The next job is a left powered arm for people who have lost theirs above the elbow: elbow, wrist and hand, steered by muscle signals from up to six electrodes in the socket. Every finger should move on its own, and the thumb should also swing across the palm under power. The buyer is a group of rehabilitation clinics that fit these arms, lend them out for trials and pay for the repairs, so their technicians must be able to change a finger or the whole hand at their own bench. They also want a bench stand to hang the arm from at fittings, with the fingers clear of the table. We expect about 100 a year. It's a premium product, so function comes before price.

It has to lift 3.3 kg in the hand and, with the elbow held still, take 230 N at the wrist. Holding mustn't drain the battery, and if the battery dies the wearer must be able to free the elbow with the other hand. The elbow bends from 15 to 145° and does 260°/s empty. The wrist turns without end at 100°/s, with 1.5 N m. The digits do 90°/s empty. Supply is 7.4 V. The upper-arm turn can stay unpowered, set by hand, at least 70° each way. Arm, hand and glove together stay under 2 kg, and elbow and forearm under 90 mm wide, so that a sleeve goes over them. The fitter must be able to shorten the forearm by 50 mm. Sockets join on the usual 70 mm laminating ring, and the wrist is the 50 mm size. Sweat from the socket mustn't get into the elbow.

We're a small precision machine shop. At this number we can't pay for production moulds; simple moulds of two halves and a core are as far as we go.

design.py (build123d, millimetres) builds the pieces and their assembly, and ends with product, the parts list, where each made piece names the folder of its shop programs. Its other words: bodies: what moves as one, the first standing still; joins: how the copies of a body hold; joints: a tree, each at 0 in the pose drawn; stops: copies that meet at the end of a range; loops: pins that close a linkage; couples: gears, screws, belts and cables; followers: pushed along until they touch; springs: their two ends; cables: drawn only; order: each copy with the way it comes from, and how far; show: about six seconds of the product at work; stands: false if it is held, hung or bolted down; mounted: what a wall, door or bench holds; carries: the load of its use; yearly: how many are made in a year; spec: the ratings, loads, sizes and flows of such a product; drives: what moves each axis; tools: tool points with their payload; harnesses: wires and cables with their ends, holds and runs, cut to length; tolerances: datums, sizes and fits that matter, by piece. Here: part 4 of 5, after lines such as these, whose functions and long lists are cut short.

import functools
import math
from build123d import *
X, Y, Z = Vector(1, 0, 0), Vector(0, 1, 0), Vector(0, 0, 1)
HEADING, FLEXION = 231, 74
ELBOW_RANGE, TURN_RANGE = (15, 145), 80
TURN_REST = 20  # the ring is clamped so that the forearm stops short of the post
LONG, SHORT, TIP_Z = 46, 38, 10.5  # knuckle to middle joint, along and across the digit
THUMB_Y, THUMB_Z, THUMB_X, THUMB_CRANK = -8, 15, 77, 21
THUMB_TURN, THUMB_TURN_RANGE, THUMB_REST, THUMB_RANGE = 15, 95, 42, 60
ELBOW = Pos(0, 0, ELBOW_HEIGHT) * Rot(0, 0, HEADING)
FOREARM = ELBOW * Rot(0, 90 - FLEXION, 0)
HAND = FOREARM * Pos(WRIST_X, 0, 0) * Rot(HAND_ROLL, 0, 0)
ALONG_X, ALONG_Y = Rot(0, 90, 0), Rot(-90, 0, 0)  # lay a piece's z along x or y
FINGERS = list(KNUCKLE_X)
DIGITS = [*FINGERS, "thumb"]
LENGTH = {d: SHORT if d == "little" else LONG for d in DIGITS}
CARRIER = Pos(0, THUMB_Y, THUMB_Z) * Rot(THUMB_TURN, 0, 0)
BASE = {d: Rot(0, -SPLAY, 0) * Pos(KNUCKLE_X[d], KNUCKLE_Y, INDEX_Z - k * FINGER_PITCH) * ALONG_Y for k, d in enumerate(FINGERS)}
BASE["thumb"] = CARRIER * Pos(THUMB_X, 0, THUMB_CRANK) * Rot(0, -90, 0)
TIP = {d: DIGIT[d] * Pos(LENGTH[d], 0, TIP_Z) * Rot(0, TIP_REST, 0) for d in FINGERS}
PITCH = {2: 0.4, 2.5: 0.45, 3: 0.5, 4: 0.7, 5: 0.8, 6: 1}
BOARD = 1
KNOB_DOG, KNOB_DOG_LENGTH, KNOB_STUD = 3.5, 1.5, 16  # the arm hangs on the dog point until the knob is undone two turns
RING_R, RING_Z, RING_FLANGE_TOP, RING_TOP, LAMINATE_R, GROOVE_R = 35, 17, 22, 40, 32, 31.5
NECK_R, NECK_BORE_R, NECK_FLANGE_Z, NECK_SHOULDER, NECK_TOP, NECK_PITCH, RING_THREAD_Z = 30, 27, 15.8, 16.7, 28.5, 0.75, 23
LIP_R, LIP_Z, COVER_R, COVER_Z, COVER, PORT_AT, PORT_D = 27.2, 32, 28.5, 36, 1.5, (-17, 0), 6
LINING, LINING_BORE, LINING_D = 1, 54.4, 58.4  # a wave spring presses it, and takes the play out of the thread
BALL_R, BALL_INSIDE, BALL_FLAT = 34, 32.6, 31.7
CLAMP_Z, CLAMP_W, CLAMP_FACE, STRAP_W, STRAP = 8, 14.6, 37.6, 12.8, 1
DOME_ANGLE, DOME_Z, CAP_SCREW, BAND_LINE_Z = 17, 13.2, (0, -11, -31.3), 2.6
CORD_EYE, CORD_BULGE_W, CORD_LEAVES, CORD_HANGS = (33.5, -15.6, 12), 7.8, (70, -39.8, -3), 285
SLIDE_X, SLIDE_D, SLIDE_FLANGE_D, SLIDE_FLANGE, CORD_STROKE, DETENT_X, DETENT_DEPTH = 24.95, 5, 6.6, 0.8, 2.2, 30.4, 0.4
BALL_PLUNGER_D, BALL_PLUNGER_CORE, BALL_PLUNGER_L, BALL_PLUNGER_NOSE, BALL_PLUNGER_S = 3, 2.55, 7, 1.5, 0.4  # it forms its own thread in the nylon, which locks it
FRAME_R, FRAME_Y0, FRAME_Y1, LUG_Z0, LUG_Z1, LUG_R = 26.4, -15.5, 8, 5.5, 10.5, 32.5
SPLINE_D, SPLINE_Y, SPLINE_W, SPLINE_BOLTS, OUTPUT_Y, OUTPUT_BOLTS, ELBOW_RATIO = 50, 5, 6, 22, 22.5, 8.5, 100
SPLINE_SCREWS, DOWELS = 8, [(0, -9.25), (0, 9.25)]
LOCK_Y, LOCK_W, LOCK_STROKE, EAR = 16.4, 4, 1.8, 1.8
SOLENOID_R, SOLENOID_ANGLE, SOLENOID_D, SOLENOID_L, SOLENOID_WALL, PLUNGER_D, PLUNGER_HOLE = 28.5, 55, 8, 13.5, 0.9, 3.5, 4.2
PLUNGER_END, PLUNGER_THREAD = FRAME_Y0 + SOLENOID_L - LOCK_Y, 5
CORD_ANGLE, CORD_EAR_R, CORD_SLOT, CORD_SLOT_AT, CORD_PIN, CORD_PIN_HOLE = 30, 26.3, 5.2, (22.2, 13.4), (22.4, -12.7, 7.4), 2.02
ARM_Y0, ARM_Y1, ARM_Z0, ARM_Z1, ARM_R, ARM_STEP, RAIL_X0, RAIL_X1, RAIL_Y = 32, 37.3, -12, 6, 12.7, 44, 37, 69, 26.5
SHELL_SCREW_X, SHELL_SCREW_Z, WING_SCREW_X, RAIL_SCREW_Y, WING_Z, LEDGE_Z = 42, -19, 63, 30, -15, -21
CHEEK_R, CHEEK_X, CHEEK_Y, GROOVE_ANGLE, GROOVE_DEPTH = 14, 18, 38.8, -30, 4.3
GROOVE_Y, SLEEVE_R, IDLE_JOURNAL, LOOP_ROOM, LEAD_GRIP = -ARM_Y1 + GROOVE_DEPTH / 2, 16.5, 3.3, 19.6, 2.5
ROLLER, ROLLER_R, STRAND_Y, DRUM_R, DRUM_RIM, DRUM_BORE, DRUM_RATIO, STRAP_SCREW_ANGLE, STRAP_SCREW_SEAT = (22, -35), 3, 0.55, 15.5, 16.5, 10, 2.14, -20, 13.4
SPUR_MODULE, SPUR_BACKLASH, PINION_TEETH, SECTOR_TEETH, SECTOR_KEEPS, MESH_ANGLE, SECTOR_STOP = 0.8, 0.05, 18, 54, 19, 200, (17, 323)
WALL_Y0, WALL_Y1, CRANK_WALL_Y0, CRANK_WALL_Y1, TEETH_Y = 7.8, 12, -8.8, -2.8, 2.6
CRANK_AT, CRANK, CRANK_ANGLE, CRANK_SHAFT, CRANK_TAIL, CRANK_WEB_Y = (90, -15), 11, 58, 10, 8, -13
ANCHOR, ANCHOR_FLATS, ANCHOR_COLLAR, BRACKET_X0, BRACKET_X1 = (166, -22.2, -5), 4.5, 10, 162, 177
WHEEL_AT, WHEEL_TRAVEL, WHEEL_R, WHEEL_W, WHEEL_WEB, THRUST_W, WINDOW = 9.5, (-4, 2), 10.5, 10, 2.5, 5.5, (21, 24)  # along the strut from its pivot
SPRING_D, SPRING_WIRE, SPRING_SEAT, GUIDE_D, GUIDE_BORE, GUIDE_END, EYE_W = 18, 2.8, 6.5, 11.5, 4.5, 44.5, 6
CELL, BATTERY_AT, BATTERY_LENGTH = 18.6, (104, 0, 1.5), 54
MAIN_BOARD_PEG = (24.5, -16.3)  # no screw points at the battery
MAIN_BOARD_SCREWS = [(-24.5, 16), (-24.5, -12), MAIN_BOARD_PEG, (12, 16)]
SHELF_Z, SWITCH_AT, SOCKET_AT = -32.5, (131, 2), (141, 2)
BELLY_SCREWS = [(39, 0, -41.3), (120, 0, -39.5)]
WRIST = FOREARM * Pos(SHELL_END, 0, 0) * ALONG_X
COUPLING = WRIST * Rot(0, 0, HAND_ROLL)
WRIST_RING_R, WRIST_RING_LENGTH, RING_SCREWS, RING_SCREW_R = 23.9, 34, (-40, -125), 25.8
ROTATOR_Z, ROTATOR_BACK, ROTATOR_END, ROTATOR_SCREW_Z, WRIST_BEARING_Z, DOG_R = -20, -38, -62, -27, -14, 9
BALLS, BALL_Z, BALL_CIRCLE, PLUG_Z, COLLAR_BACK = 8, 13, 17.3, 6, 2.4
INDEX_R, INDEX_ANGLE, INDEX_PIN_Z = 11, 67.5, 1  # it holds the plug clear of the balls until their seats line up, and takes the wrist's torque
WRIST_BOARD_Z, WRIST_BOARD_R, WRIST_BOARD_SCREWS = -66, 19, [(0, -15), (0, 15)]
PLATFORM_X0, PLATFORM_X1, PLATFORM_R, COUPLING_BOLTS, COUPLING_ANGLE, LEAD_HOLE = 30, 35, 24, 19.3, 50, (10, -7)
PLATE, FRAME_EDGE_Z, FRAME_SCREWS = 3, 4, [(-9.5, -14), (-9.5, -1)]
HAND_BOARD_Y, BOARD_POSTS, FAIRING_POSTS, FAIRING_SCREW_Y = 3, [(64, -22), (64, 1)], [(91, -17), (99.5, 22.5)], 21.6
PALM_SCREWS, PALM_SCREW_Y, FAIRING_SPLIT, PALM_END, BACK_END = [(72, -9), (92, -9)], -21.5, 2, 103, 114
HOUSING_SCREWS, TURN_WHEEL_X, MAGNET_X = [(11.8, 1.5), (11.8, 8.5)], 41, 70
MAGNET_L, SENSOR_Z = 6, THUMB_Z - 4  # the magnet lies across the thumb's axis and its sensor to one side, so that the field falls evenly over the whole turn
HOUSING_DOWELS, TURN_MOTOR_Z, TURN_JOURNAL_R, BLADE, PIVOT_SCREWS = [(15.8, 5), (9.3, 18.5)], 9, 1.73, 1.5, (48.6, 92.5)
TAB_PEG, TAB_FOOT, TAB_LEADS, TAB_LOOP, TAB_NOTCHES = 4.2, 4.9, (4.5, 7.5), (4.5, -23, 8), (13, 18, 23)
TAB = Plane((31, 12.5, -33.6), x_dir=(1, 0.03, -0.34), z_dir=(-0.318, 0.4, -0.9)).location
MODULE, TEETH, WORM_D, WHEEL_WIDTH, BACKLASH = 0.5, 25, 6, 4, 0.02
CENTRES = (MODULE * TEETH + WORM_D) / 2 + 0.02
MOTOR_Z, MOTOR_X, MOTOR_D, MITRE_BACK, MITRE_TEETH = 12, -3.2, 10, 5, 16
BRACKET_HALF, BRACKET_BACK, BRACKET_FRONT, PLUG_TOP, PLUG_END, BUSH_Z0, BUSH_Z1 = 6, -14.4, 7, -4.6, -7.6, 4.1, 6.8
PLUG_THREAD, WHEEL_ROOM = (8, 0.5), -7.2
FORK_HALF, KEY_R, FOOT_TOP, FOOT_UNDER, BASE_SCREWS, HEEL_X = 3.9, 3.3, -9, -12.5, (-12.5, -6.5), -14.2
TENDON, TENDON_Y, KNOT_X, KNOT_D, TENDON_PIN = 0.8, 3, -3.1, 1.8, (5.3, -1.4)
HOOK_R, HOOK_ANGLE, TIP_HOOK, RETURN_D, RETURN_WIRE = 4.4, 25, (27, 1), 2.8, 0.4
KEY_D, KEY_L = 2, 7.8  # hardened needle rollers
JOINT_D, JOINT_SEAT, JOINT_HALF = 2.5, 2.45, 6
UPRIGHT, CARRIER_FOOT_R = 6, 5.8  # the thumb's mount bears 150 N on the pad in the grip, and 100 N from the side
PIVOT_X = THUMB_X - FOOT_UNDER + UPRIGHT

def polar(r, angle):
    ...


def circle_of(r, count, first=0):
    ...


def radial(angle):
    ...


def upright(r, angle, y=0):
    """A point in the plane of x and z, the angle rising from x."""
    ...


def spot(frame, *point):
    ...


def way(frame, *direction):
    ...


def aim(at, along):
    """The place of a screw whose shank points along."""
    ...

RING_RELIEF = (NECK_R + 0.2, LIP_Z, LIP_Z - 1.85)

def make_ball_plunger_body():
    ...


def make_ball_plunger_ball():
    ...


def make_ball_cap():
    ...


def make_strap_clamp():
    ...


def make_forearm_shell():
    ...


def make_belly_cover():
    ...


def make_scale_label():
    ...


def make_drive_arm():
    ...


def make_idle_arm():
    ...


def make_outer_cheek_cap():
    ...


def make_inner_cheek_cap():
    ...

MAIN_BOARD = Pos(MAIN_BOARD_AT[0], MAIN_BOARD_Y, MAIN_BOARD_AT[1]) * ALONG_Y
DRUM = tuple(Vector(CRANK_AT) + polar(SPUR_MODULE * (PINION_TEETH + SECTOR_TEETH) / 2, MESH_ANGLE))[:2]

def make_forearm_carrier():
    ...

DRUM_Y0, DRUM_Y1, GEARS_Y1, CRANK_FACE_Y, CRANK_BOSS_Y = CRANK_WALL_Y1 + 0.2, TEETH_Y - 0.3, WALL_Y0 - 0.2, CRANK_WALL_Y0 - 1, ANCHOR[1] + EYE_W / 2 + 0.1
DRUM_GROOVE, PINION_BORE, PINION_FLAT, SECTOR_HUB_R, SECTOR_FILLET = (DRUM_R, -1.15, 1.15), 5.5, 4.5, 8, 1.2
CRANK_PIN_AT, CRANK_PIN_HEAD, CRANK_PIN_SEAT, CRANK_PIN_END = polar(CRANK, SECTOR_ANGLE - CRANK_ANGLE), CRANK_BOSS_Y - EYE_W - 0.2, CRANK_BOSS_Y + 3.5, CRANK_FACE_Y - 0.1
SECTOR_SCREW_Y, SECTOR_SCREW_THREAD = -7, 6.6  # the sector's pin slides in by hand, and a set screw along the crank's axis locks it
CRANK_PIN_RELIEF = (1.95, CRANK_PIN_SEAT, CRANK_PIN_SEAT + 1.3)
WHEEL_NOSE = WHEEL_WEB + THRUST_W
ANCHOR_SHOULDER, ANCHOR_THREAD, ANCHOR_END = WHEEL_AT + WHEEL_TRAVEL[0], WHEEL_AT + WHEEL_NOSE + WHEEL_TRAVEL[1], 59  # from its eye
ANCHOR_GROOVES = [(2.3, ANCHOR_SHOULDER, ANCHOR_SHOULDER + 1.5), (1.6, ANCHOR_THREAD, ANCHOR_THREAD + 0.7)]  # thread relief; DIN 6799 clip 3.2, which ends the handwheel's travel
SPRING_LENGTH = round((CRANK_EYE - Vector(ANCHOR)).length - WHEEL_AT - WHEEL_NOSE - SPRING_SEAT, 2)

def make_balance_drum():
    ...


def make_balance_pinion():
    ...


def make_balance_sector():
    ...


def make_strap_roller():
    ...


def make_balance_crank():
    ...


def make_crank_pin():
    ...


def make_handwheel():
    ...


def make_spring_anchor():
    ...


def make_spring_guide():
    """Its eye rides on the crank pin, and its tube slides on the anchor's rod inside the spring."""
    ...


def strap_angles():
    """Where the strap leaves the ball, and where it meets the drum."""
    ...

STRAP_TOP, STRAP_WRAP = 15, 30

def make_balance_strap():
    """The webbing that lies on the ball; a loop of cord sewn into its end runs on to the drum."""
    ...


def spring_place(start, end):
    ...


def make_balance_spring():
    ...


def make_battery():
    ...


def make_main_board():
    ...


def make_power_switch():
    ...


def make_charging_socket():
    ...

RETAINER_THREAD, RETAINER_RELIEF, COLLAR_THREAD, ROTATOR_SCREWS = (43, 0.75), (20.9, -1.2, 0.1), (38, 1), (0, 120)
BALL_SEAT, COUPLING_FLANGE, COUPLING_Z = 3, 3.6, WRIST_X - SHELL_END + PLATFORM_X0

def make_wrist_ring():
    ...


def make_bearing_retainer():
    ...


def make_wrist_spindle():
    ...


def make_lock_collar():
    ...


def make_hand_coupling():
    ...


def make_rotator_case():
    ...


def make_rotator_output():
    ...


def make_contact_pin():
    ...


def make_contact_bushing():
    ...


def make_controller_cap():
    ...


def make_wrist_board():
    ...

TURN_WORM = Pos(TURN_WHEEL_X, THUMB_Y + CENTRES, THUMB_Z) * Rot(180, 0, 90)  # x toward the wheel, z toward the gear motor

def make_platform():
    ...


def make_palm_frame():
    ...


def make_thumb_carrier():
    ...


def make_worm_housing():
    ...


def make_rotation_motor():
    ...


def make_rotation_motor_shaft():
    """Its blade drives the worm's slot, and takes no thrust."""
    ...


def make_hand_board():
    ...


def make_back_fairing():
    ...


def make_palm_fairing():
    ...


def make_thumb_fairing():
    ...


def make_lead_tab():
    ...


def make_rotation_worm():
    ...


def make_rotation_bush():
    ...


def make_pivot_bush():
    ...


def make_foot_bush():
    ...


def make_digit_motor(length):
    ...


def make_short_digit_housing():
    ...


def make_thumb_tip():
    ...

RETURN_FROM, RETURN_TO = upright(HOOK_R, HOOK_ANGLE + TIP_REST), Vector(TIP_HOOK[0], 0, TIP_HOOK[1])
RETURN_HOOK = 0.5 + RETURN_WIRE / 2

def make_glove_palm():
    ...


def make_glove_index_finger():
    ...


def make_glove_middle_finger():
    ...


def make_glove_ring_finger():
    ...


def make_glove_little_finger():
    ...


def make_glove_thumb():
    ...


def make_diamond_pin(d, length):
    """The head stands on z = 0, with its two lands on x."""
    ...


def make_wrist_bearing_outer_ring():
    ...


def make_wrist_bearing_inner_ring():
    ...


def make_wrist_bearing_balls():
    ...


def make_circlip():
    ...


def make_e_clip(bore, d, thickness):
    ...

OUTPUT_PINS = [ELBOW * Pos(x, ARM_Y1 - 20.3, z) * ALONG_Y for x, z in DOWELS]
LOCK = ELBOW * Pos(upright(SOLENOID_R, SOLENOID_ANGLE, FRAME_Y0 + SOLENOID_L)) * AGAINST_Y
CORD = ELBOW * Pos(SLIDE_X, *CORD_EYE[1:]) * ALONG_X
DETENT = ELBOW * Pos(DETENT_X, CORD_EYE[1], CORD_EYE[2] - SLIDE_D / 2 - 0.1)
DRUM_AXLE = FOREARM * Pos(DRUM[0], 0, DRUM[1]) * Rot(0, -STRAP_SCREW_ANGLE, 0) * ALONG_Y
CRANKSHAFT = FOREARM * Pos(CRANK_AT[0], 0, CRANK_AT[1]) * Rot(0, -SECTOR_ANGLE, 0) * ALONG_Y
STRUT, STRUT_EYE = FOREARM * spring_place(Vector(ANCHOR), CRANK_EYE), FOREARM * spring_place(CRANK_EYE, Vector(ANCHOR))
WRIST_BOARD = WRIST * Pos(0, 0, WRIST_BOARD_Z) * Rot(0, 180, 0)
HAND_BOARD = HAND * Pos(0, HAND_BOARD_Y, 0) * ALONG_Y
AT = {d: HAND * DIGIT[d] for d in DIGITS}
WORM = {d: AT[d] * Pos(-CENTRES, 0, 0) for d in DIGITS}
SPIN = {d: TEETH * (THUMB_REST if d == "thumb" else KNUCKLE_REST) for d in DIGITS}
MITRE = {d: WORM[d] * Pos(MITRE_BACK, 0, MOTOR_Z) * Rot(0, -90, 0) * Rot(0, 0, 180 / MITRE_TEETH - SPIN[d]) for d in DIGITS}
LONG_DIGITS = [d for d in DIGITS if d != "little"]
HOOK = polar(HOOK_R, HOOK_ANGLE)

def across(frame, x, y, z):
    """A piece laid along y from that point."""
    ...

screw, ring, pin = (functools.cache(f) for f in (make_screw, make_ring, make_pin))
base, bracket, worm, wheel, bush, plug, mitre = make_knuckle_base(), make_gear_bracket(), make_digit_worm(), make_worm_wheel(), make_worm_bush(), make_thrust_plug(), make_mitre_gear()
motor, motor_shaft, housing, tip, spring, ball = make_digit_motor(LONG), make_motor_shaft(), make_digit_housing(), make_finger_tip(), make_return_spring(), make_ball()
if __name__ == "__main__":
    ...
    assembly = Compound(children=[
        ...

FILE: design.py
        DETENT * make_ball_plunger_body(),  # Ball plunger body-1
        DETENT * make_ball_plunger_ball(),  # Ball plunger ball-1
        ELBOW * aim((-BALL_R, 0, CLAMP_Z), X) * screw("flat", 2, 6),  # Band screw-1
        ELBOW * aim(radial(DOME_ANGLE) * (BALL_R + 0.1) + Z * DOME_Z, -radial(DOME_ANGLE)) * screw("pan", 2, 6),  # Dome screw-1
        ELBOW * make_ball_cap(),  # Ball cap-1
        ELBOW * aim(CAP_SCREW, Z) * screw("flat", 2, 8),  # Ball cap screw-1
        ELBOW * make_strap_clamp(),  # Strap clamp-1
        ELBOW * aim((CLAMP_FACE, 0, CLAMP_Z), -X) * screw("flat", 3, 10),  # Clamp screw-1
        ELBOW * make_balance_strap(),  # Balance strap-1
        FOREARM * make_drive_arm(),  # Drive arm-1
        *[ELBOW * aim((x, ARM_Y1, z), -Y) * screw("flat", 3, 25) for x, z in circle_of(OUTPUT_BOLTS, 6)],  # Output screw
        OUTPUT_PINS[0] * pin(3, 20),  # Output dowel-1
        OUTPUT_PINS[1] * make_diamond_pin(3, 20),  # Output diamond pin-1
        FOREARM * make_idle_arm(),  # Idle arm-1
        FOREARM * aim(upright(SLEEVE_R - 2.5, GROOVE_ANGLE, GROOVE_Y), upright(-1, GROOVE_ANGLE)) * ring(LEAD_GRIP, 4.3, 5),  # Lead sleeve-1
        FOREARM * make_outer_cheek_cap(),  # Outer cheek cap-1
        FOREARM * make_inner_cheek_cap(),  # Inner cheek cap-1
        FOREARM * make_forearm_carrier(),  # Forearm carrier-1
        *[FOREARM * aim((WING_SCREW_X, side * RAIL_SCREW_Y, WING_Z), Z) * screw("flat", 3, 8) for side in (1, -1)],  # Wing screw
        FOREARM * make_forearm_shell(),  # Forearm shell-1
        *[FOREARM * aim((SHELL_SCREW_X, side * RAIL_SCREW_Y, SHELL_SCREW_Z), Z) * screw("cap", 3, 14) for side in (1, -1)],  # Shell screw
        FOREARM * make_belly_cover(),  # Belly cover-1
        *[FOREARM * aim(at, Z) * screw("pan", 2.9, 9.5) for at in BELLY_SCREWS],  # Belly screw
        FOREARM * make_scale_label(),  # Scale label-1
        across(FOREARM, ROLLER[0], 0, ROLLER[1]) * make_strap_roller(),  # Strap roller-1
        across(FOREARM, ROLLER[0], -WALL_Y1, ROLLER[1]) * pin(3, 24),  # Roller pin-1
        DRUM_AXLE * Pos(0, 0, -WALL_Y1) * pin(4, 24),  # Drum axle-1
        *[DRUM_AXLE * Pos(0, 0, y) * ring(4.03, PINION_BORE + 0.04, 4) for y in (DRUM_Y0, GEARS_Y1 - 4)],  # Pinion bush
        DRUM_AXLE * make_balance_pinion(),  # Balance pinion-1
        DRUM_AXLE * make_balance_drum(),  # Balance drum-1
        DRUM_AXLE * aim((PINION_FLAT + 10, 0, 0), -X) * screw("button", 2.5, 10),  # Drum screw-1
        CRANKSHAFT * Pos(0, 0, CRANK_WALL_Y0) * ring(CRANK_SHAFT, 13.8, 6),  # Crank bearing inner-1
        CRANKSHAFT * Pos(0, 0, CRANK_WALL_Y0) * ring(13.9, 22, 6),  # Crank bearing outer-1
        CRANKSHAFT * Pos(0, 0, WALL_Y1 - 4) * ring(CRANK_TAIL, 10.6, 5),  # Crank tail bearing inner-1
        CRANKSHAFT * Pos(0, 0, WALL_Y1 - 4) * ring(10.7, 16, 5),  # Crank tail bearing outer-1
        CRANKSHAFT * make_balance_sector(),  # Balance sector-1
        across(CRANKSHAFT, 0, -SECTOR_HUB_R, 0) * pin(3, 16),  # Sector pin-1
        CRANKSHAFT * aim(Z * (SECTOR_SCREW_Y + 0.5), Z) * screw("set", 4, 5),  # Sector screw-1
        CRANKSHAFT * make_balance_crank(),  # Balance crank-1
        CRANKSHAFT * Pos(*CRANK_PIN_AT) * make_crank_pin(),  # Crank pin-1
        CRANKSHAFT * Pos(0, 0, 12.5) * pin(6, 2.5),  # Angle encoder magnet-1
        STRUT_EYE * make_spring_guide(),  # Spring guide-1
        across(STRUT_EYE, 0, -EYE_W / 2, 0) * ring(6.02, 8.04, EYE_W),  # Eye bush-1
        STRUT_EYE * Pos(0, 0, SPRING_SEAT) * make_balance_spring(),  # Balance spring-1
        STRUT * make_spring_anchor(),  # Spring anchor-1
        STRUT * Pos(0, 0, ANCHOR_THREAD) * make_e_clip(3.2, 7, 0.6),  # Anchor clip-1
        across(STRUT, 0, -4.9, 0) * pin(5, 16),  # Anchor pin-1
        across(STRUT, 0, -4.9, 0) * ring(5, ANCHOR_COLLAR, 2.5),  # Anchor collar-1
        STRUT * Pos(0, 0, WHEEL_AT) * make_handwheel(),  # Handwheel-1
        STRUT * Pos(0, 0, WHEEL_AT + WHEEL_WEB) * ring(10, 17.8, 2),  # Thrust bearing race-1
        STRUT * Pos(0, 0, WHEEL_AT + WHEEL_WEB + 2) * ring(10.2, 18, THRUST_W - 2),  # Thrust bearing seat-1
        FOREARM * Pos(*BATTERY_AT) * make_battery(),  # Battery-1
        FOREARM * MAIN_BOARD * make_main_board(),  # Main board-1
        *[FOREARM * MAIN_BOARD * Pos(x, y, BOARD) * screw("pan", 2.2, 6.5) for x, y in MAIN_BOARD_SCREWS if (x, y) != MAIN_BOARD_PEG],  # Main board screw
        FOREARM * Pos(*SWITCH_AT, SHELF_Z) * make_power_switch(),  # Power switch-1
        FOREARM * Pos(*SOCKET_AT, SHELF_Z) * make_charging_socket(),  # Charging socket-1
        WRIST * make_wrist_ring(),  # Wrist ring-1
        *[WRIST * aim(radial(a) * RING_SCREW_R + Z * ROTATOR_SCREW_Z, -radial(a)) * screw("flat", 3, 6) for a in RING_SCREWS],  # Wrist ring screw
        WRIST * make_bearing_retainer(),  # Bearing retainer-1
        WRIST * Pos(0, 0, WRIST_BEARING_Z) * make_wrist_bearing_inner_ring(),  # Wrist bearing inner-1
        WRIST * Pos(0, 0, WRIST_BEARING_Z) * make_wrist_bearing_balls(),  # Wrist bearing balls-1
        WRIST * Pos(0, 0, WRIST_BEARING_Z) * make_wrist_bearing_outer_ring(),  # Wrist bearing outer-1
        WRIST * make_rotator_case(),  # Rotator motor-1
        WRIST * make_contact_pin(),  # Slip ring pin-1
        *[WRIST * aim(radial(a) * 23 + Z * ROTATOR_SCREW_Z, -radial(a)) * screw("set", 3, 5) for a in ROTATOR_SCREWS],  # Rotator screw
        WRIST * make_controller_cap(),  # Controller cap-1
        WRIST_BOARD * make_wrist_board(),  # Wrist board-1
        *[WRIST_BOARD * Pos(x, y, BOARD) * screw("pan", 2.2, 6.5) for x, y in WRIST_BOARD_SCREWS],  # Wrist board screw
        COUPLING * make_rotator_output(),  # Rotator output-1
        COUPLING * make_wrist_spindle(),  # Wrist spindle-1
        COUPLING * Pos(*polar(INDEX_R, INDEX_ANGLE), INDEX_PIN_Z) * pin(3, 12),  # Index pin-1
        COUPLING * Pos(0, 0, WRIST_BEARING_Z - 1.2) * make_circlip(),  # Spindle circlip-1
        COUPLING * make_lock_collar(),  # Lock collar-1
        *[COUPLING * Pos(x, y, BALL_Z) * ball for x, y in circle_of(BALL_CIRCLE, BALLS)],  # Coupling ball
        COUPLING * make_hand_coupling(),  # Hand coupling-1
        COUPLING * make_contact_bushing(),  # Slip ring bushing-1
        HAND * make_platform(),  # Platform-1
        *[HAND * aim((PLATFORM_X0 - COUPLING_FLANGE, y, z), X) * screw("cap", 3, 8) for y, z in circle_of(COUPLING_BOLTS, 3, COUPLING_ANGLE)],  # Coupling screw
        HAND * make_palm_frame(),  # Palm frame-1
        *[HAND * aim((PLATFORM_X0, y, z), X) * screw("flat", 3, 10) for y, z in FRAME_SCREWS],  # Frame screw
        HAND * make_worm_housing(),  # Worm housing-1
        *[HAND * aim((PLATFORM_X1 + 4, y, z), -X) * screw("cap", 2, 8) for y, z in HOUSING_SCREWS],  # Housing screw
        *[HAND * Pos(PLATFORM_X0 + 1, y, z) * ALONG_X * pin(2.5, 8) for y, z in HOUSING_DOWELS],  # Housing dowel
        HAND * TURN_WORM * Pos(0, 0, BUSH_Z0) * make_rotation_bush(),  # Rotation bush-1
        HAND * TURN_WORM * make_rotation_motor(),  # Rotation motor-1
        HAND * TURN_WORM * Rot(0, 0, TEETH * THUMB_TURN) * make_rotation_motor_shaft(),  # Rotation motor shaft-1
        HAND * TURN_WORM * Rot(0, 0, TEETH * THUMB_TURN) * make_rotation_worm(),  # Rotation worm-1
        HAND * aim((PLATFORM_X1, THUMB_Y, THUMB_Z), X) * make_foot_bush(),  # Foot bush-1
        HAND * aim((PIVOT_X + 0.7, THUMB_Y, THUMB_Z), -X) * make_pivot_bush(),  # Pivot bush-1
        HAND * CARRIER * make_thumb_carrier(),  # Thumb carrier-1
        HAND * CARRIER * Pos(PLATFORM_X0 + 0.3, 0, 0) * ALONG_X * pin(3, 20),  # Carrier spigot-1
        HAND * CARRIER * Pos(PIVOT_X - 5, 0, 0) * ALONG_X * pin(3, 12),  # Carrier pivot-1
        *[HAND * CARRIER * aim((x, 4, 0), -Y) * screw("set", 2, 2.5) for x in PIVOT_SCREWS],  # Pivot screw
        across(HAND * CARRIER, MAGNET_X, 3.5 - MAGNET_L, 0) * pin(3, MAGNET_L),  # Thumb sensor magnet-1
        HAND * CARRIER * make_thumb_fairing(),  # Thumb fairing-1
        HAND * CARRIER * aim((MAGNET_X - 10, -8.9, 0), Y) * screw("flat", 2, 10),  # Thumb fairing screw-1
        *[HAND * BASE[d] * base for d in DIGITS],  # Knuckle base
        *[HAND * BASE[d] * aim((x, 0, FOOT_UNDER - PLATE), Z) * screw("flat", 2, 6) for d in FINGERS for x in BASE_SCREWS],  # Base screw
        *[HAND * BASE["thumb"] * aim((x, 0, FOOT_UNDER - UPRIGHT), Z) * screw("flat", 2, 10) for x in BASE_SCREWS],  # Thumb base screw
        *[HAND * BASE[d] * Plane((0, 0, 0), -X, Y).location * wheel for d in DIGITS],  # Worm wheel
        HAND * CARRIER * Plane((TURN_WHEEL_X, 0, 0), Y, X).location * wheel,  # Worm wheel-6
        *[across(HAND * BASE[d], 0, -KEY_L / 2, -KEY_R) * pin(KEY_D, KEY_L) for d in DIGITS],  # Key pin
        *[HAND * CARRIER * Pos(TURN_WHEEL_X - WHEEL_WIDTH / 2, 0, z) * ALONG_X * pin(KEY_D, KEY_L) for z in (KEY_R, -KEY_R)],  # Key pin
        *[across(HAND * BASE[d], 0, -7, 0) * pin(3, 13) for d in DIGITS],  # Knuckle spindle
        *[AT[d] * bracket for d in DIGITS],  # Gear bracket
        *[WORM[d] * Pos(0, 0, BUSH_Z0) * bush for d in DIGITS],  # Worm bush
        *[WORM[d] * Pos(0, 0, PLUG_END) * plug for d in DIGITS],  # Thrust plug
        HAND * TURN_WORM * Pos(0, 0, PLUG_END) * plug,  # Thrust plug-6
        *[WORM[d] * Rot(0, 0, SPIN[d]) * worm for d in DIGITS],  # Digit worm
        *[WORM[d] * Pos(0, 0, MOTOR_Z - MITRE_BACK) * Rot(0, 0, SPIN[d]) * mitre for d in DIGITS],  # Mitre gear
        *[MITRE[d] * mitre for d in DIGITS],  # Mitre gear
        *[AT[d] * motor for d in LONG_DIGITS],  # Digit motor
        *[MITRE[d] * motor_shaft for d in LONG_DIGITS],  # Digit motor shaft
        *[AT[d] * housing for d in LONG_DIGITS],  # Digit housing
        AT["little"] * make_digit_motor(SHORT),  # Short digit motor-1
        MITRE["little"] * motor_shaft,  # Short digit motor shaft-1
        AT["little"] * make_short_digit_housing(),  # Short digit housing-1
        *[across(AT[d], LENGTH[d], -JOINT_HALF, TIP_Z) * pin(JOINT_D, 2 * JOINT_HALF) for d in DIGITS],  # Joint pin
        *[across(AT[d], LENGTH[d] + HOOK[0], -5, TIP_Z + HOOK[1]) * pin(1, 10) for d in DIGITS],  # Hook pin
        *[across(HAND * TIP[d], TIP_HOOK[0], -4, TIP_HOOK[1]) * pin(1, 8) for d in FINGERS],  # Tip hook pin
        *[HAND * TIP[d] * tip for d in FINGERS],  # Finger tip
        *[across(HAND * TIP[d], TENDON_PIN[0], -3.5, TENDON_PIN[1]) * pin(2, 7) for d in FINGERS],  # Tendon pin
        *[HAND * TIP[d] * spring_place(RETURN_FROM, RETURN_TO) * Pos(0, 0, -RETURN_HOOK) * spring for d in FINGERS],  # Return spring
        AT["thumb"] * make_thumb_tip(),  # Thumb tip-1
        HAND_BOARD * make_hand_board(),  # Hand board-1
        *[HAND_BOARD * Pos(x, -z, BOARD) * screw("pan", 2, 6) for x, z in BOARD_POSTS],  # Hand board screw
        HAND * make_back_fairing(),  # Back fairing-1
        *[HAND * aim((x, FAIRING_SCREW_Y, z), -Y) * screw("flat", 2, 25) for x, z in FAIRING_POSTS],  # Back fairing screw
        HAND * make_palm_fairing(),  # Palm fairing-1
        *[HAND * aim((x, PALM_SCREW_Y, z), Y) * screw("flat", 2, 10) for x, z in PALM_SCREWS],  # Palm fairing screw
        HAND * make_glove_palm(),  # Glove palm-1
        AT["index"] * make_glove_index_finger(),  # Glove index finger-1
        AT["middle"] * make_glove_middle_finger(),  # Glove middle finger-1
        AT["ring"] * make_glove_ring_finger(),  # Glove ring finger-1
        AT["little"] * make_glove_little_finger(),  # Glove little finger-1
        AT["thumb"] * make_glove_thumb(),  # Glove thumb-1
        HAND * TAB * make_lead_tab(),  # Lead tab-1
        HAND * TAB * Pos(0, 0, 3) * screw("pan", 2.2, 13),  # Tab screw-1
    ])


# ---- Product


def one(*names):
    return [f"{name}-1" for name in names]


def many(name, count, first=1):
    return [f"{name}-{k}" for k in range(first, first + count)]


def made(material, finish, *names, **more):
    return {name: {"folder": name.lower().replace(" ", "_"), "material": material, "finish": finish, **more} for name in names}


def bought(what, *names, **more):
    return {name: {"bought": what, **more} for name in names}


def unit(what, *parts):
    return {name: {"bought": what, "material": material, "finish": finish, "grams": grams} for name, material, finish, grams in parts}


def bearing(name, what, grams):
    return unit(what, (f"{name} bearing inner", "bearing steel", "steel", round(0.4 * grams, 2)), (f"{name} bearing outer", "bearing steel", "steel", round(0.6 * grams, 2)))


def thread(male, d, pitch, start, end):
    return [{"male": male, "d": d, "pitch": pitch, "from": start, "to": end}]


def hinge(name, on, moves, frame, axis, **more):
    return {"name": name, "type": "hinge", "on": on, "moves": moves, "at": frame.position, "axis": way(frame, axis), **more}


def put(copies, frame=None, direction=None, travel=40, **more):
    step = {"put": [c if c[-1].isdigit() or c[0] == "@" else f"{c}-1" for c in ([copies] if isinstance(copies, str) else copies)], **more}
    if isinstance(direction, list):
        return {**step, "path": [way(frame, move) for move in direction]}
    return {**step, "from": way(frame, direction).normalized(), "travel": travel} if frame is not None else step


ALU, HARD_ALU, BRONZE, ACETAL = "aluminium 6061-T6", "aluminium 7075-T6", "phosphor bronze", "acetal (POM)"
STEEL = "alloy steel 42CrMo4"  # bought quenched and tempered
CASE_STEEL = "case-hardening steel 16MnCr5"
WEAR_STEEL = "wear steel 450 HB"  # cut as sold, so that no quench moves the lock's teeth
SOLENOID = "tubular pull solenoid 8 x 13.5, conical pole, 4 ohm, 7.4 V at 10% duty, stroke 1.8, with return spring of 0.3 N, long plunger tapped M2"
BLACK, SLATE, GREY = "#1b1c1e plastic", "#565d65 plastic", "#838786 plastic"
REDUCER = "strain wave reducer, high-torque cup component set 14, 100 to 1, 10 N m"  # 36 N m in starting, 70 at most
PLUNGER, KNURLED_KNOB = "ball plunger M3 x 7, slot, steel, 1.5 to 3 N", "knurled knob 18 mm with M5 x 16 dog-point stud"
DIGIT_MOTOR = "coreless DC gear motor 10 x {}, 6 V {} W, planetary gearbox 64 to 1, suppressed"  # high-speed winding: 5.5 ohm, 2.9 mN m/A, 24,000 rpm unloaded on 7.4 V

pieces = {
    **made(ALU, "#1b1c1e anodised", "Stand foot", "Stand arm"),
    **made("stainless steel 304", "stainless steel", "Stand post"),
    **made("stainless steel 303", "blackened steel", "Release slide"),
    **made(ALU, "aluminium", "Platform"),
    **made(ALU, "aluminium", "Top ring", threads=thread(False, 2 * NECK_R, NECK_PITCH, Z * RING_THREAD_Z, Z * RING_RELIEF[2])),
    **made(HARD_ALU, "aluminium", "Elbow frame", "Gear bell", "Motor bell", "Output hub", "Idle arm", "Balance drum", "Spring guide", "Hand coupling"),

    **made(HARD_ALU, "#34383d anodised", "Palm frame", "Thumb carrier", "Knuckle base"),
    **made(HARD_ALU, "#1b1c1e anodised", "Neck", threads=thread(True, 2 * NECK_R, NECK_PITCH, Z * NECK_TOP, Z * RING_FLANGE_TOP)),
    **made(ALU, "#a8222a anodised", "Strap clamp"),
    **made(ALU, "aluminium", "Wrist ring", threads=thread(False, *RETAINER_THREAD, Z * 0, Z * -4.15)),
    **made(ACETAL, "#f2f0e6 plastic", "Bearing retainer", threads=thread(True, *RETAINER_THREAD, Z * -5, Z * -1.2)),
    **made(HARD_ALU, "#111214 anodised", "Wrist spindle", threads=thread(True, *COLLAR_THREAD, Z * 9, Z * 2.8)),
    **made(HARD_ALU, "#111214 anodised", "Lock collar", threads=thread(False, *COLLAR_THREAD, Z * 5, Z * 11.5)),
    **made(HARD_ALU, "#34383d anodised", "Gear bracket", threads=thread(False, *PLUG_THREAD, (-CENTRES, 0, PLUG_END), (-CENTRES, 0, PLUG_TOP + 0.6))),
    **made(HARD_ALU, "#34383d anodised", "Worm housing", threads=thread(False, *PLUG_THREAD, spot(TURN_WORM, Z * PLUG_END), spot(TURN_WORM, Z * (PLUG_TOP + 0.6)))),
    **made(BRONZE, "bronze", "Thrust plug", threads=thread(True, *PLUG_THREAD, Z * 0, Z * (PLUG_TOP - PLUG_END))),
    **made(BRONZE, "bronze", "Worm bush", "Rotation bush", "Foot bush", "Pivot bush", "Strap roller"),
    **made(CASE_STEEL, "blackened steel", "Balance pinion", "Balance sector"),
    **made(CASE_STEEL, "grey steel", "Digit worm", "Rotation worm", "Worm wheel"),  # hardened, phosphated and run in MoS2 grease
    **made(WEAR_STEEL, "blackened steel", "Lock ring", "Stop plate"),
    **made(STEEL, "blackened steel", "Rotor shaft", "Clamp ring", "Balance crank"),
    **made(STEEL, "blackened steel", "Crank pin", threads=thread(True, 5, PITCH[5], Z * CRANK_PIN_END, Z * CRANK_PIN_RELIEF[2])),
    **made(STEEL, "blackened steel", "Spring anchor", threads=thread(True, 6, PITCH[6], Z * ANCHOR_THREAD, Z * ANCHOR_GROOVES[0][2])),
    **made(STEEL, "nickel", "Drive arm"),
    **made(ALU, "#1b1c1e anodised", "Handwheel", threads=thread(False, 6, PITCH[6], Z * 0, Z * WHEEL_NOSE)),
    **made("PA12", BLACK, "Ball band", "Ball cap", "Outer cheek cap", "Inner cheek cap", "Forearm shell", "Belly cover", "Forearm carrier", "Controller cap", "Lead tab", "Connector cup"),
    **made("PA12", SLATE, "Digit housing", "Short digit housing", "Finger tip", "Thumb tip"),
    **made("PA12", GREY, "Thumb fairing", "Back fairing", "Palm fairing"),
    **made("PA12", "#dcb08a plastic", "Socket cover"),
    **made("silicone", "#f4f1e8 frosted clear", "Glove palm", "Glove index finger", "Glove middle finger", "Glove ring finger", "Glove little finger", "Glove thumb"),
    **made("phenolic laminate", "#6b4226 plastic", "Friction washer"),
    **made("fabric", "white fabric", "Balance strap"),
    **made("PET", "#f2f0e6 plastic", "Scale label"),
    **made("spring steel", "steel", "Balance spring", "Return spring"),
    **made("FR4", "green", "Elbow board", "Main board", "Wrist board"),
    **made("FR4", "black", "Hand board"),
    **unit(REDUCER, ("Circular spline", "cast iron", "grey steel", 45), ("Flexspline", "alloy steel", "bright steel", 18)),
    **bought(REDUCER, "Wave generator", material="bearing steel", finish="bright steel", grams=27, threads=thread(False, 3, 0.5, (3, 0, 8), (7.3, 0, 8))),
    **unit("frameless torque motor 40 x 8, bore 17, 0.1 N m, Hall sensors, 7.4 V winding of 0.12 ohm, 15 mN m/A", ("Elbow stator", "laminated silicon steel", "copper", 61), ("Elbow rotor", "steel ring with neodymium magnets", "nickel", 22.4)),
    **unit(SOLENOID, ("Lock solenoid", "steel", "zinc steel", 3.6)),
    **bought(SOLENOID, "Lock plunger", material="steel", finish="steel", grams=2.4, threads=thread(False, 2, PITCH[2], Z * PLUNGER_END, Z * (PLUNGER_END + PLUNGER_THREAD))),
    **unit("wrist rotator DC gear motor 26 mm, 7.4 V 7 W, planetary gearbox 36 mm 400 to 1, hollow shaft, 25 rpm unloaded, 17 rpm at 1.6 N m, suppressed", ("Rotator motor", "steel", "blackened steel", 92), ("Rotator output", "steel", "steel", 10)),
    **unit("coaxial slip ring plug, 4 poles, 5 A", ("Slip ring pin", "brass", "gold", 4), ("Slip ring bushing", "PBT", "black plastic", 2)),
    **unit(DIGIT_MOTOR.format(40, 1.5), ("Digit motor", "steel", "nickel", 17), ("Digit motor shaft", "steel", "steel", 0.2)),
    **unit(DIGIT_MOTOR.format(32, 1.2), ("Short digit motor", "steel", "nickel", 14), ("Short digit motor shaft", "steel", "steel", 0.2)),
    **unit("coreless DC gear motor 10 x 24, 6 V 1.5 W, folded 4 to 1 transfer and 16 to 1 planetary gearbox, suppressed", ("Rotation motor", "steel", "nickel", 23), ("Rotation motor shaft", "steel", "steel", 0.2)),
    **unit("mitre gear, module 0.4, 16 teeth, D-bore 2, hardened", ("Mitre gear", "hardened steel", "steel", 0.35)),
    **bearing("Rotor", "ball bearing 6700, 10 x 15 x 3", 1.4), **bearing("Pilot", "ball bearing MR85, 5 x 8 x 2.5", 0.4), **bearing("Output", "ball bearing 6705-2RS, 25 x 32 x 4", 7),
    **bearing("Idle", "ball bearing 6703-2RS, 17 x 23 x 4", 4), **bearing("Crank", "ball bearing 6900-2Z, 10 x 22 x 6", 9.5), **bearing("Crank tail", "ball bearing 688-2Z, 8 x 16 x 5", 3.8),
    **unit("thin section bearing 25 x 41 x 8, four-point, 2.9 kN", ("Wrist bearing inner", "bearing steel", "ground steel", 13.6), ("Wrist bearing outer", "bearing steel", "ground steel", 17.4),
           ("Wrist bearing balls", "steel balls in a brass cage", "brass", 4.5)),
    **unit("lithium-ion battery pack, 2 x 18500, 7.4 V 1.9 Ah, 10 A, with protection, balancer and thermistor", ("Battery", "lithium-ion cells", "#2a5fae plastic", 72)),
    **unit("latching push switch, 7 mm body, 30 V 0.1 A", ("Power switch", "PBT", "black plastic", 1.2)),
    **unit("DC socket 3.5 x 1.3, 7 mm body, 12 V 2 A", ("Charging socket", "PBT", "black plastic", 1.2)),
    **unit("crest-to-crest wave spring with shim ends 54.4 x 58.4, free height 4.5, 300 N at 2.5", ("Wave spring", "stainless spring steel", "steel", 4)),
    **unit("wrapped composite bush 4 x 5.5 x 4", ("Pinion bush", "steel", "bronze", 0.3)), **unit("wrapped composite bush 6 x 8 x 6", ("Eye bush", "steel", "bronze", 0.9)),
    **unit("thrust ball bearing F10-18M, 10 x 18 x 5.5", ("Thrust bearing seat", "bearing steel", "steel", 3.4), ("Thrust bearing race", "bearing steel", "steel", 2)),
    **bought(PLUNGER, "Ball plunger body", material="mild steel", finish="blackened steel", grams=0.29, threads=thread(True, BALL_PLUNGER_D, -PITCH[3], Z * -BALL_PLUNGER_L, Z * 0)),
    **unit(PLUNGER, ("Ball plunger ball", "hardened steel", "hardened steel", 0.014)),
    **unit("rubber grommet for a 6 mm hole, 6 x 4, 1.5 mm panel, closed by a skin", ("Cover grommet", "silicone", "#dcb08a rubber", 0.15)),
    **unit("silicone strain relief grommet 2.5 x 4.7 x 3", ("Lead grommet", "silicone", "black rubber", 0.05)),
    **unit("silicone cable sleeve 2.5 x 4.3 x 5", ("Lead sleeve", "silicone", "black rubber", 0.03)),
    **bought("socket head screw with small head, M3 x 14, head 4.5, class 12.9", "Spline screw", material="steel", finish="blackened steel", grams=0.9, threads=thread(True, 3, PITCH[3], Z * 0, Z * -14)),
    **bought("brass-tipped set screw M3 x 5", "Friction screw", material="stainless steel", finish="steel", grams=0.2, threads=thread(True, 3, PITCH[3], Z * 0, Z * -5)),
    **bought("set screw with dog point ISO 4028 M4 x 6, 45H", "Stop screw", material="hardened steel", finish="steel", grams=0.35, threads=thread(True, 4, PITCH[4], Z * 4, Z * 0)),
    **unit("self-adhesive thermal pad 12 x 15 x 2, 5 W/mK, squeezed to 1.6", ("Thermal pad", "silicone", "grey rubber", 1)),
    **unit(KNURLED_KNOB, ("Clamp knob", "PA6", "black plastic", 3.5)),
    **bought(KNURLED_KNOB, "Knob stud", material="steel", finish="zinc steel", grams=2.5, threads=thread(True, 5, PITCH[5], Z * KNOB_STUD, Z * 0)),
    **bought("circlip DIN 471 25 x 1.2", "Spindle circlip", material="spring steel", finish="blackened steel", grams=1.9, flexible=True),
    **unit("neodymium disc magnet 6 x 2.5, diametrically magnetised", ("Angle encoder magnet", "neodymium", "nickel", 0.53)),
    **bought("MAGNET 3x6", "Thumb sensor magnet"), **bought("BALL 4", "Coupling ball"),
    **bought("ISO4026 M6x8", "Post screw"), **bought("ISO4026 M4x5", "Sector screw"), **bought("ISO4026 M3x4", "Generator screw"), **bought("ISO4026 M3x5", "Rotator screw"), **bought("ISO4026 M2x2.5", "Pivot screw"),
    **bought("ISO4762 M2x8", "Housing screw"), **bought("ISO4762 M2.5x8", "Neck screw"), **bought("ISO4762 M3x8", "Coupling screw"), **bought("ISO4762 M3x14", "Shell screw"),
    **bought("ISO7380 M2.5x6", "Bell screw"), **bought("ISO7380 M2.5x10", "Drum screw"), **bought("ISO7045 M2x6", "Dome screw", "Lock screw", "Hand board screw", finish="stainless steel"),
    **bought("ISO10642 M2x6", "Band screw", "Base screw"), **bought("ISO10642 M2x8", "Ball cap screw"), **bought("ISO10642 M2x10", "Cup screw", "Palm fairing screw", "Thumb fairing screw", "Thumb base screw"),
    **bought("ISO10642 M2x25", "Back fairing screw"), **bought("ISO10642 M3x6", "Wrist ring screw"), **bought("ISO10642 M3x8", "Wing screw"),
    **bought("ISO10642 M3x10", "Clamp screw", "Frame screw", finish="stainless steel"), **bought("ISO10642 M3x25", "Output screw"),
    **bought("TAPPING 2.2x6.5", "Main board screw", "Wrist board screw"), **bought("TAPPING 2.2x13", "Tab screw"), **bought("TAPPING 2.9x9.5", "Belly screw"),
    **unit("hardened dowel ISO 8734 3 m6 x 20", ("Output dowel", "hardened steel", "steel", 1.1)), **unit("grooved pin ISO 8741 2.5 x 12", ("Joint pin", "stainless steel", "steel", 0.45)),
    **unit("diamond locating pin, hardened, shank 3 m6 x 14, head 2.98 x 6", ("Output diamond pin", "hardened steel", "steel", 1.05)),
    **unit("hardened dowel ISO 8734 4 m6 x 24", ("Drum axle", "hardened steel", "steel", 2.4)), **bought("ISO2338 3x16", "Sector pin"), **bought("ISO2338 5x16", "Anchor pin"),
    **unit("spacer 5 x 10 x 2.5", ("Anchor collar", "aluminium", "aluminium", 0.4)),
    **bought("DIN6799 3.2", "Anchor clip"), **unit("needle roller DIN 5402 2 x 7.8", ("Key pin", "bearing steel", "steel", 0.19)),
    **bought("ISO2338 1x10", "Hook pin"), **bought("ISO2338 1x8", "Tip hook pin"), **bought("ISO2338 2x7", "Tendon pin"), **bought("ISO2338 3x12", "Carrier pivot", "Index pin"),
    **bought("ISO2338 3x13", "Knuckle spindle"), **bought("ISO2338 3x20", "Carrier spigot"), **bought("ISO2338 3x24", "Roller pin"), **bought("ISO2338 2.5x8", "Housing dowel"), **bought("ISO2338 2x8", "Cord pin"),
}

bodies = {
    "stand": one("Stand foot", "Stand post", "Stand arm", "Clamp knob", "Knob stud", "Top ring", "Stop screw", "Friction screw", "Friction washer", "Socket cover", "Cover grommet") + many("Post screw", 2),
    "elbow ball": one("Neck", "Wave spring", "Elbow frame", "Gear bell", "Motor bell", "Circular spline", "Elbow stator", "Rotor bearing outer", "Output bearing outer", "Idle bearing outer",
                      "Lock solenoid", "Cord pin", "Lead grommet", "Thermal pad", "Elbow board", "Connector cup", "Ball band", "Ball plunger body", "Band screw", "Dome screw", "Ball cap", "Ball cap screw", "Strap clamp", "Clamp screw", "Balance strap")
    + many("Neck screw", 4) + many("Spline screw", SPLINE_SCREWS) + many("Bell screw", 3) + many("Cup screw", 2),
    "elbow rotor": one("Rotor shaft", "Elbow rotor", "Wave generator", "Generator screw", "Rotor bearing inner", "Pilot bearing inner"),
    "lock ring": one("Lock ring", "Lock plunger", "Lock screw"),
    "release slide": one("Release slide"),
    "detent ball": one("Ball plunger ball"),
    "forearm": one("Flexspline", "Output hub", "Stop plate", "Clamp ring", "Pilot bearing outer", "Output bearing inner", "Idle bearing inner", "Drive arm", "Idle arm", "Lead sleeve", "Outer cheek cap", "Inner cheek cap", "Forearm carrier",
                   "Forearm shell", "Belly cover", "Scale label", "Strap roller", "Roller pin", "Drum axle", "Crank bearing outer", "Crank tail bearing outer", "Anchor pin", "Anchor collar", "Balance spring", "Battery", "Main board", "Power switch", "Charging socket", "Wrist ring",
                   "Bearing retainer", "Wrist bearing outer", "Wrist bearing balls", "Rotator motor", "Slip ring pin", "Controller cap", "Wrist board")
    + many("Output screw", 6) + one("Output dowel", "Output diamond pin") + many("Wrist ring screw", 2) + many("Wing screw", 2) + many("Shell screw", 2) + many("Belly screw", 2) + many("Main board screw", 3) + many("Rotator screw", 2) + many("Wrist board screw", 2),
    "balance drum": one("Balance drum", "Balance pinion", "Drum screw") + many("Pinion bush", 2),
    "balance crank": one("Balance crank", "Balance sector", "Sector pin", "Sector screw", "Crank pin", "Crank bearing inner", "Crank tail bearing inner", "Angle encoder magnet"),
    "anchor": one("Spring anchor", "Anchor clip"),
    "spring guide": one("Spring guide", "Eye bush"),
    "handwheel": one("Handwheel", "Thrust bearing race", "Thrust bearing seat"),
    "hand": one("Rotator output", "Wrist spindle", "Wrist bearing inner", "Spindle circlip", "Hand coupling", "Slip ring bushing", "Platform", "Palm frame", "Worm housing", "Rotation motor", "Rotation bush", "Index pin", "Foot bush",
                "Pivot bush", "Hand board", "Back fairing", "Palm fairing", "Glove palm", "Lead tab", "Tab screw") + ["Thrust plug-6"] + many("Coupling ball", BALLS) + many("Coupling screw", 3)
    + many("Frame screw", 2) + many("Housing screw", 2) + many("Housing dowel", 2) + many("Hand board screw", 2) + many("Back fairing screw", 2) + many("Palm fairing screw", 2),
    "collar": one("Lock collar"),
    "rotation worm": one("Rotation worm", "Rotation motor shaft"),
    "thumb carrier": one("Thumb carrier", "Carrier spigot", "Carrier pivot", "Thumb sensor magnet", "Thumb fairing", "Thumb fairing screw") + ["Worm wheel-6"] + many("Key pin", 2, 6) + many("Pivot screw", 2),
}

joins = [[*one(a, b), how] for a, b, how in [
    ("Elbow stator", "Elbow frame", "glue"), ("Thermal pad", "Elbow frame", "glue"), ("Elbow rotor", "Rotor shaft", "glue"), ("Lock solenoid", "Elbow frame", "glue"), ("Cord pin", "Elbow frame", "glue"), ("Lead grommet", "Motor bell", "press"),
    ("Rotor bearing inner", "Rotor shaft", "glue"), ("Rotor bearing outer", "Motor bell", "press"), ("Pilot bearing inner", "Rotor shaft", "glue"), ("Pilot bearing outer", "Output hub", "press"),
    ("Output bearing inner", "Output hub", "press"), ("Output bearing outer", "Gear bell", "press"), ("Idle bearing inner", "Idle arm", "press"), ("Idle bearing outer", "Motor bell", "glue"),
    ("Clamp ring", "Output hub", "glue"), ("Lead sleeve", "Idle arm", "press"),
    ("Scale label", "Forearm shell", "glue"), ("Roller pin", "Forearm carrier", "glue"), ("Drum axle", "Forearm carrier", "glue"), ("Anchor pin", "Forearm carrier", "glue"), ("Anchor collar", "Anchor pin", "glue"),
    ("Crank bearing outer", "Forearm carrier", "glue"), ("Crank tail bearing outer", "Forearm carrier", "glue"), ("Crank bearing inner", "Balance crank", "glue"), ("Crank tail bearing inner", "Balance crank", "glue"),
    ("Balance drum", "Balance pinion", "press"), ("Eye bush", "Spring guide", "press"),
    ("Friction washer", "Top ring", "glue"), ("Socket cover", "Top ring", "glue"), ("Cover grommet", "Socket cover", "snap"),
    ("Angle encoder magnet", "Balance crank", "glue"), ("Battery", "Forearm carrier", "snap"),
    ("Power switch", "Forearm carrier", "glue"), ("Charging socket", "Forearm carrier", "glue"), ("Slip ring pin", "Rotator motor", "glue"),
    ("Controller cap", "Rotator motor", "glue"), ("Wrist bearing inner", "Wrist spindle", "press"), ("Slip ring bushing", "Hand coupling", "glue"), ("Rotation motor", "Worm housing", "glue"),
    ("Rotation bush", "Worm housing", "press"), ("Foot bush", "Platform", "press"), ("Pivot bush", "Palm frame", "press"), ("Index pin", "Wrist spindle", "press"), ("Thumb sensor magnet", "Thumb carrier", "glue")]]
joins.append([*one("Glove palm", "Back fairing"), "snap"])  # stretched on, so that the cuff closes behind the swell of the palm
joins += [[*one(cap, arm), "glue"] for cap, arm in (("Outer cheek cap", "Drive arm"), ("Inner cheek cap", "Idle arm"))]  # adhesive tape, peeled off for service
joins += [[*pair, "glue"] for pair in zip(many("Thrust plug", 6), many("Gear bracket", 5) + one("Worm housing"))]  # screwed in until the worm has 0.1 of end play, and held there by thread locker
joins += [[*pair, "glue"] for pair in zip(many("Key pin", 7), many("Knuckle base", 5) + one("Thumb carrier") * 2)]  # retaining compound
joins += [["Joint pin-5", "Thumb tip-1", "press"], *[[dowel, "Platform-1", "press"] for dowel in many("Housing dowel", 2)]]
joins += [[bush, "Balance pinion-1", "press"] for bush in many("Pinion bush", 2)]
joins += [[dowel, seat, "press"] for dowel in one("Output dowel", "Output diamond pin") for seat in one("Output hub", "Stop plate")]

joints = [
    {**hinge("upper arm turn", "stand", "elbow ball", ELBOW * Pos(0, 0, RING_THREAD_Z), Z, range=[-TURN_RANGE - TURN_REST, TURN_RANGE - TURN_REST], pitch=NECK_PITCH, holds_by=one("Friction washer", "Wave spring")), "type": "screw"},
    {**hinge("lock", "elbow ball", "lock ring", LOCK, Z, range=[0, LOCK_STROKE]), "type": "slide"},
    {**hinge("release cord", "elbow ball", "release slide", CORD, Z, range=[0, CORD_STROKE], holds_by=one("Ball plunger ball", "Release slide")), "type": "slide"},
    {**hinge("release detent", "elbow ball", "detent ball", DETENT, -Z, range=[0, BALL_PLUNGER_S]), "type": "slide"},
    hinge("elbow", "elbow ball", "forearm", ELBOW, -Y, range=[a - FLEXION for a in ELBOW_RANGE], after={"lock": LOCK_STROKE}),  # the range as worn; as clamped here, the stand's knob ends it near 99 degrees
    hinge("elbow rotor", "elbow ball", "elbow rotor", ELBOW, -Y),
    hinge("balance drum", "forearm", "balance drum", DRUM_AXLE, Z),
    hinge("balance crank", "forearm", "balance crank", CRANKSHAFT, Z),
    hinge("strut swing", "forearm", "anchor", STRUT, Y),
    {**hinge("strut stroke", "anchor", "spring guide", STRUT * Pos(0, 0, ANCHOR_END), Z), "type": "slide"},
    {**hinge("balance setting", "anchor", "handwheel", STRUT * Pos(0, 0, WHEEL_AT), Z, range=[360 * s / PITCH[6] for s in WHEEL_TRAVEL], pitch=PITCH[6], holds_by=one("Handwheel", "Spring anchor")), "type": "screw"},
    hinge("wrist", "forearm", "hand", WRIST, Z),
    {**hinge("hand release", "hand", "collar", WRIST, Z, range=[-360 * COLLAR_BACK, 0], pitch=COLLAR_THREAD[1], holds_by=one("Lock collar", "Coupling ball")), "type": "screw"},
    hinge("thumb rotation", "hand", "thumb carrier", HAND * CARRIER * Pos(THUMB_X, 0, 0), X, range=[-THUMB_TURN, THUMB_TURN_RANGE - THUMB_TURN], flexes="Glove thumb-1"),
    hinge("rotation worm", "hand", "rotation worm", HAND * TURN_WORM, Z),
]
couples = [
    {"follows": "elbow rotor", "drive": "elbow", "ratio": -ELBOW_RATIO, "between": one("Wave generator", "Flexspline"), "unit": True},
    {"follows": "balance drum", "drive": "elbow", "ratio": DRUM_RATIO, "cable": True},  # the mean: 2.16 while the strap lies on the ball, and less near full bend
    {"follows": "balance crank", "drive": "balance drum", "ratio": -PINION_TEETH / SECTOR_TEETH, "between": one("Balance sector", "Balance pinion")},
    {"follows": "rotation worm", "drive": "thumb rotation", "ratio": TEETH, "between": ["Rotation worm-1", "Worm wheel-6"]},
]
loops = [{"between": ["spring guide", "balance crank"], "at": STRUT_EYE.position, "axis": way(FOREARM, Y)}]
followers = [{"joint": "release detent", "between": one("Ball plunger ball", "Release slide"), "toward": -1}]
drives = [  # speeds are without load
    {"joint": "elbow", "by": one("Elbow stator", "Elbow rotor"), "rated": 7, "peak": 18, "speed": 260, "brake": True},
    {"joint": "lock", "by": one("Lock solenoid", "Lock plunger"), "rated": 0.5, "peak": 1.5, "speed": 700},
    {"joint": "wrist", "by": one("Rotator motor", "Rotator output"), "rated": 1.5, "peak": 2.5, "speed": 150},
    {"joint": "thumb rotation", "by": one("Rotation motor", "Rotation motor shaft"), "rated": 0.5, "peak": 1, "speed": 90},
]
stops = [*[{"joint": "upper arm turn", "at": side * TURN_RANGE - TURN_REST, "between": one("Neck", "Stop screw")} for side in (1, -1)],
         *[{"joint": "elbow", "at": a - FLEXION, "between": one("Stop plate", "Gear bell")} for a in ELBOW_RANGE],
         *[{"joint": "release cord", "at": at, "between": one("Release slide", seat)} for at, seat in ((0, "Elbow frame"), (CORD_STROKE, "Ball band"))],
         *[{"joint": "balance setting", "at": 360 * s / PITCH[6], "between": one("Handwheel", seat)} for s, seat in zip(WHEEL_TRAVEL, ("Spring anchor", "Anchor clip"))],
         *[{"joint": d, "at": 0, "between": [f"Gear bracket-{n}", "Thumb carrier-1" if d == "thumb" else f"Knuckle base-{n}"]} for n, d in enumerate(DIGITS, 1)]]
springs = [{"copy": "Balance spring-1", "from": ["spring guide", spot(STRUT_EYE, Z * SPRING_SEAT)], "to": ["handwheel", spot(STRUT_EYE, Z * (SPRING_SEAT + SPRING_LENGTH))]},
           {"copy": "Wave spring-1", "from": ["elbow ball", spot(ELBOW, Z * NECK_TOP)], "to": ["stand", spot(ELBOW, Z * (LIP_Z - LINING))]}]
cables = [{"d": 1.6, "finish": "white fabric", "through": [  # the cord that draws the lock ring by hand; it hangs over the inner rim of the cut-out
    ["lock ring", spot(ELBOW, upright(CORD_EAR_R, CORD_ANGLE, LOCK_Y + EAR)), way(ELBOW, -Y)],
    *[["elbow ball", spot(ELBOW, upright(FRAME_R + 0.9, CORD_ANGLE, y)), way(ELBOW, -Y)] for y in (FRAME_Y1, FRAME_Y0 + SOLENOID_L)],
    *[["elbow ball", spot(ELBOW, CORD_PIN[0] + x, CORD_PIN[1] + y, CORD_SLOT_AT[1]), way(ELBOW, along)] for x, y, along in ((-1.8, 0, -Y), (0, -1.8, X))],
    ["release slide", CORD.position, way(CORD, Z)], ["release slide", spot(ELBOW, CORD_EYE), way(ELBOW, X)],
    ["forearm", spot(FOREARM, 64, -30, 20.4), way(FOREARM, 0.6, -0.75, -0.25)], ["forearm", spot(FOREARM, 67.5, -37.7, 11.2), way(FOREARM, 0.15, -0.4, -0.9)],
    ["forearm", spot(FOREARM, CORD_LEAVES), -Z], ["forearm", spot(FOREARM, CORD_LEAVES) - Z * CORD_HANGS, -Z]]}]
leaves, meets = strap_angles()
cables += [{"d": STRAP, "finish": "white fabric", "through": [  # the balance cord's two strands: from the strap, under the roller, over the drum to its screw
    ["elbow ball", spot(ELBOW, upright(BALL_R + 0.6, -STRAP_WRAP, y)), way(ELBOW, upright(1, -STRAP_WRAP - 90))],
    *[["forearm", spot(FOREARM, upright(r + 0.55, a, y) + (x, 0, z)), way(FOREARM, upright(1, a + turn))]
      for (x, z), r, a, turn in ((ROLLER, ROLLER_R, leaves + 180, 90), (ROLLER, ROLLER_R, (leaves + meets) / 2 + 180, 90), (ROLLER, ROLLER_R, meets + 180, 90), (DRUM, DRUM_R, meets, -90))],
    *[["balance drum", spot(DRUM_AXLE, *polar(DRUM_R + 0.55, a), y), way(DRUM_AXLE, radial(a + 90))] for a in (-100, -50, 0)]]} for y in (STRAND_Y, -STRAND_Y)]
cables += [{"d": 1.5, "finish": finish, "through": [
    ["hand", spot(HAND * TAB, x, 3, 1.5), way(HAND * TAB, -Y)], ["hand", spot(HAND * TAB, x, -6, 1.5), way(HAND * TAB, -Y)], ["hand", spot(HAND * TAB, TAB_LOOP), way(HAND * TAB, side, 0, 0)]]}
    for x, side, finish in zip(TAB_LEADS, (1, -1), ("#77787a plastic", "#1c4fd8 plastic"))]
digit_groups = []
SLEEVES = {d: "Glove thumb-1" if d == "thumb" else f"Glove {d} finger-1" for d in DIGITS}
bodies["hand"] += SLEEVES.values()
joins += [[SLEEVES[a], SLEEVES[b], "glue"] for a, b in zip(FINGERS, FINGERS[1:])]


def sized(d, name):
    """The copy of a piece that the little finger has in a shorter size."""
    return f"Short {name.lower()}-1" if d == "little" else f"{name}-{LONG_DIGITS.index(d) + 1}"
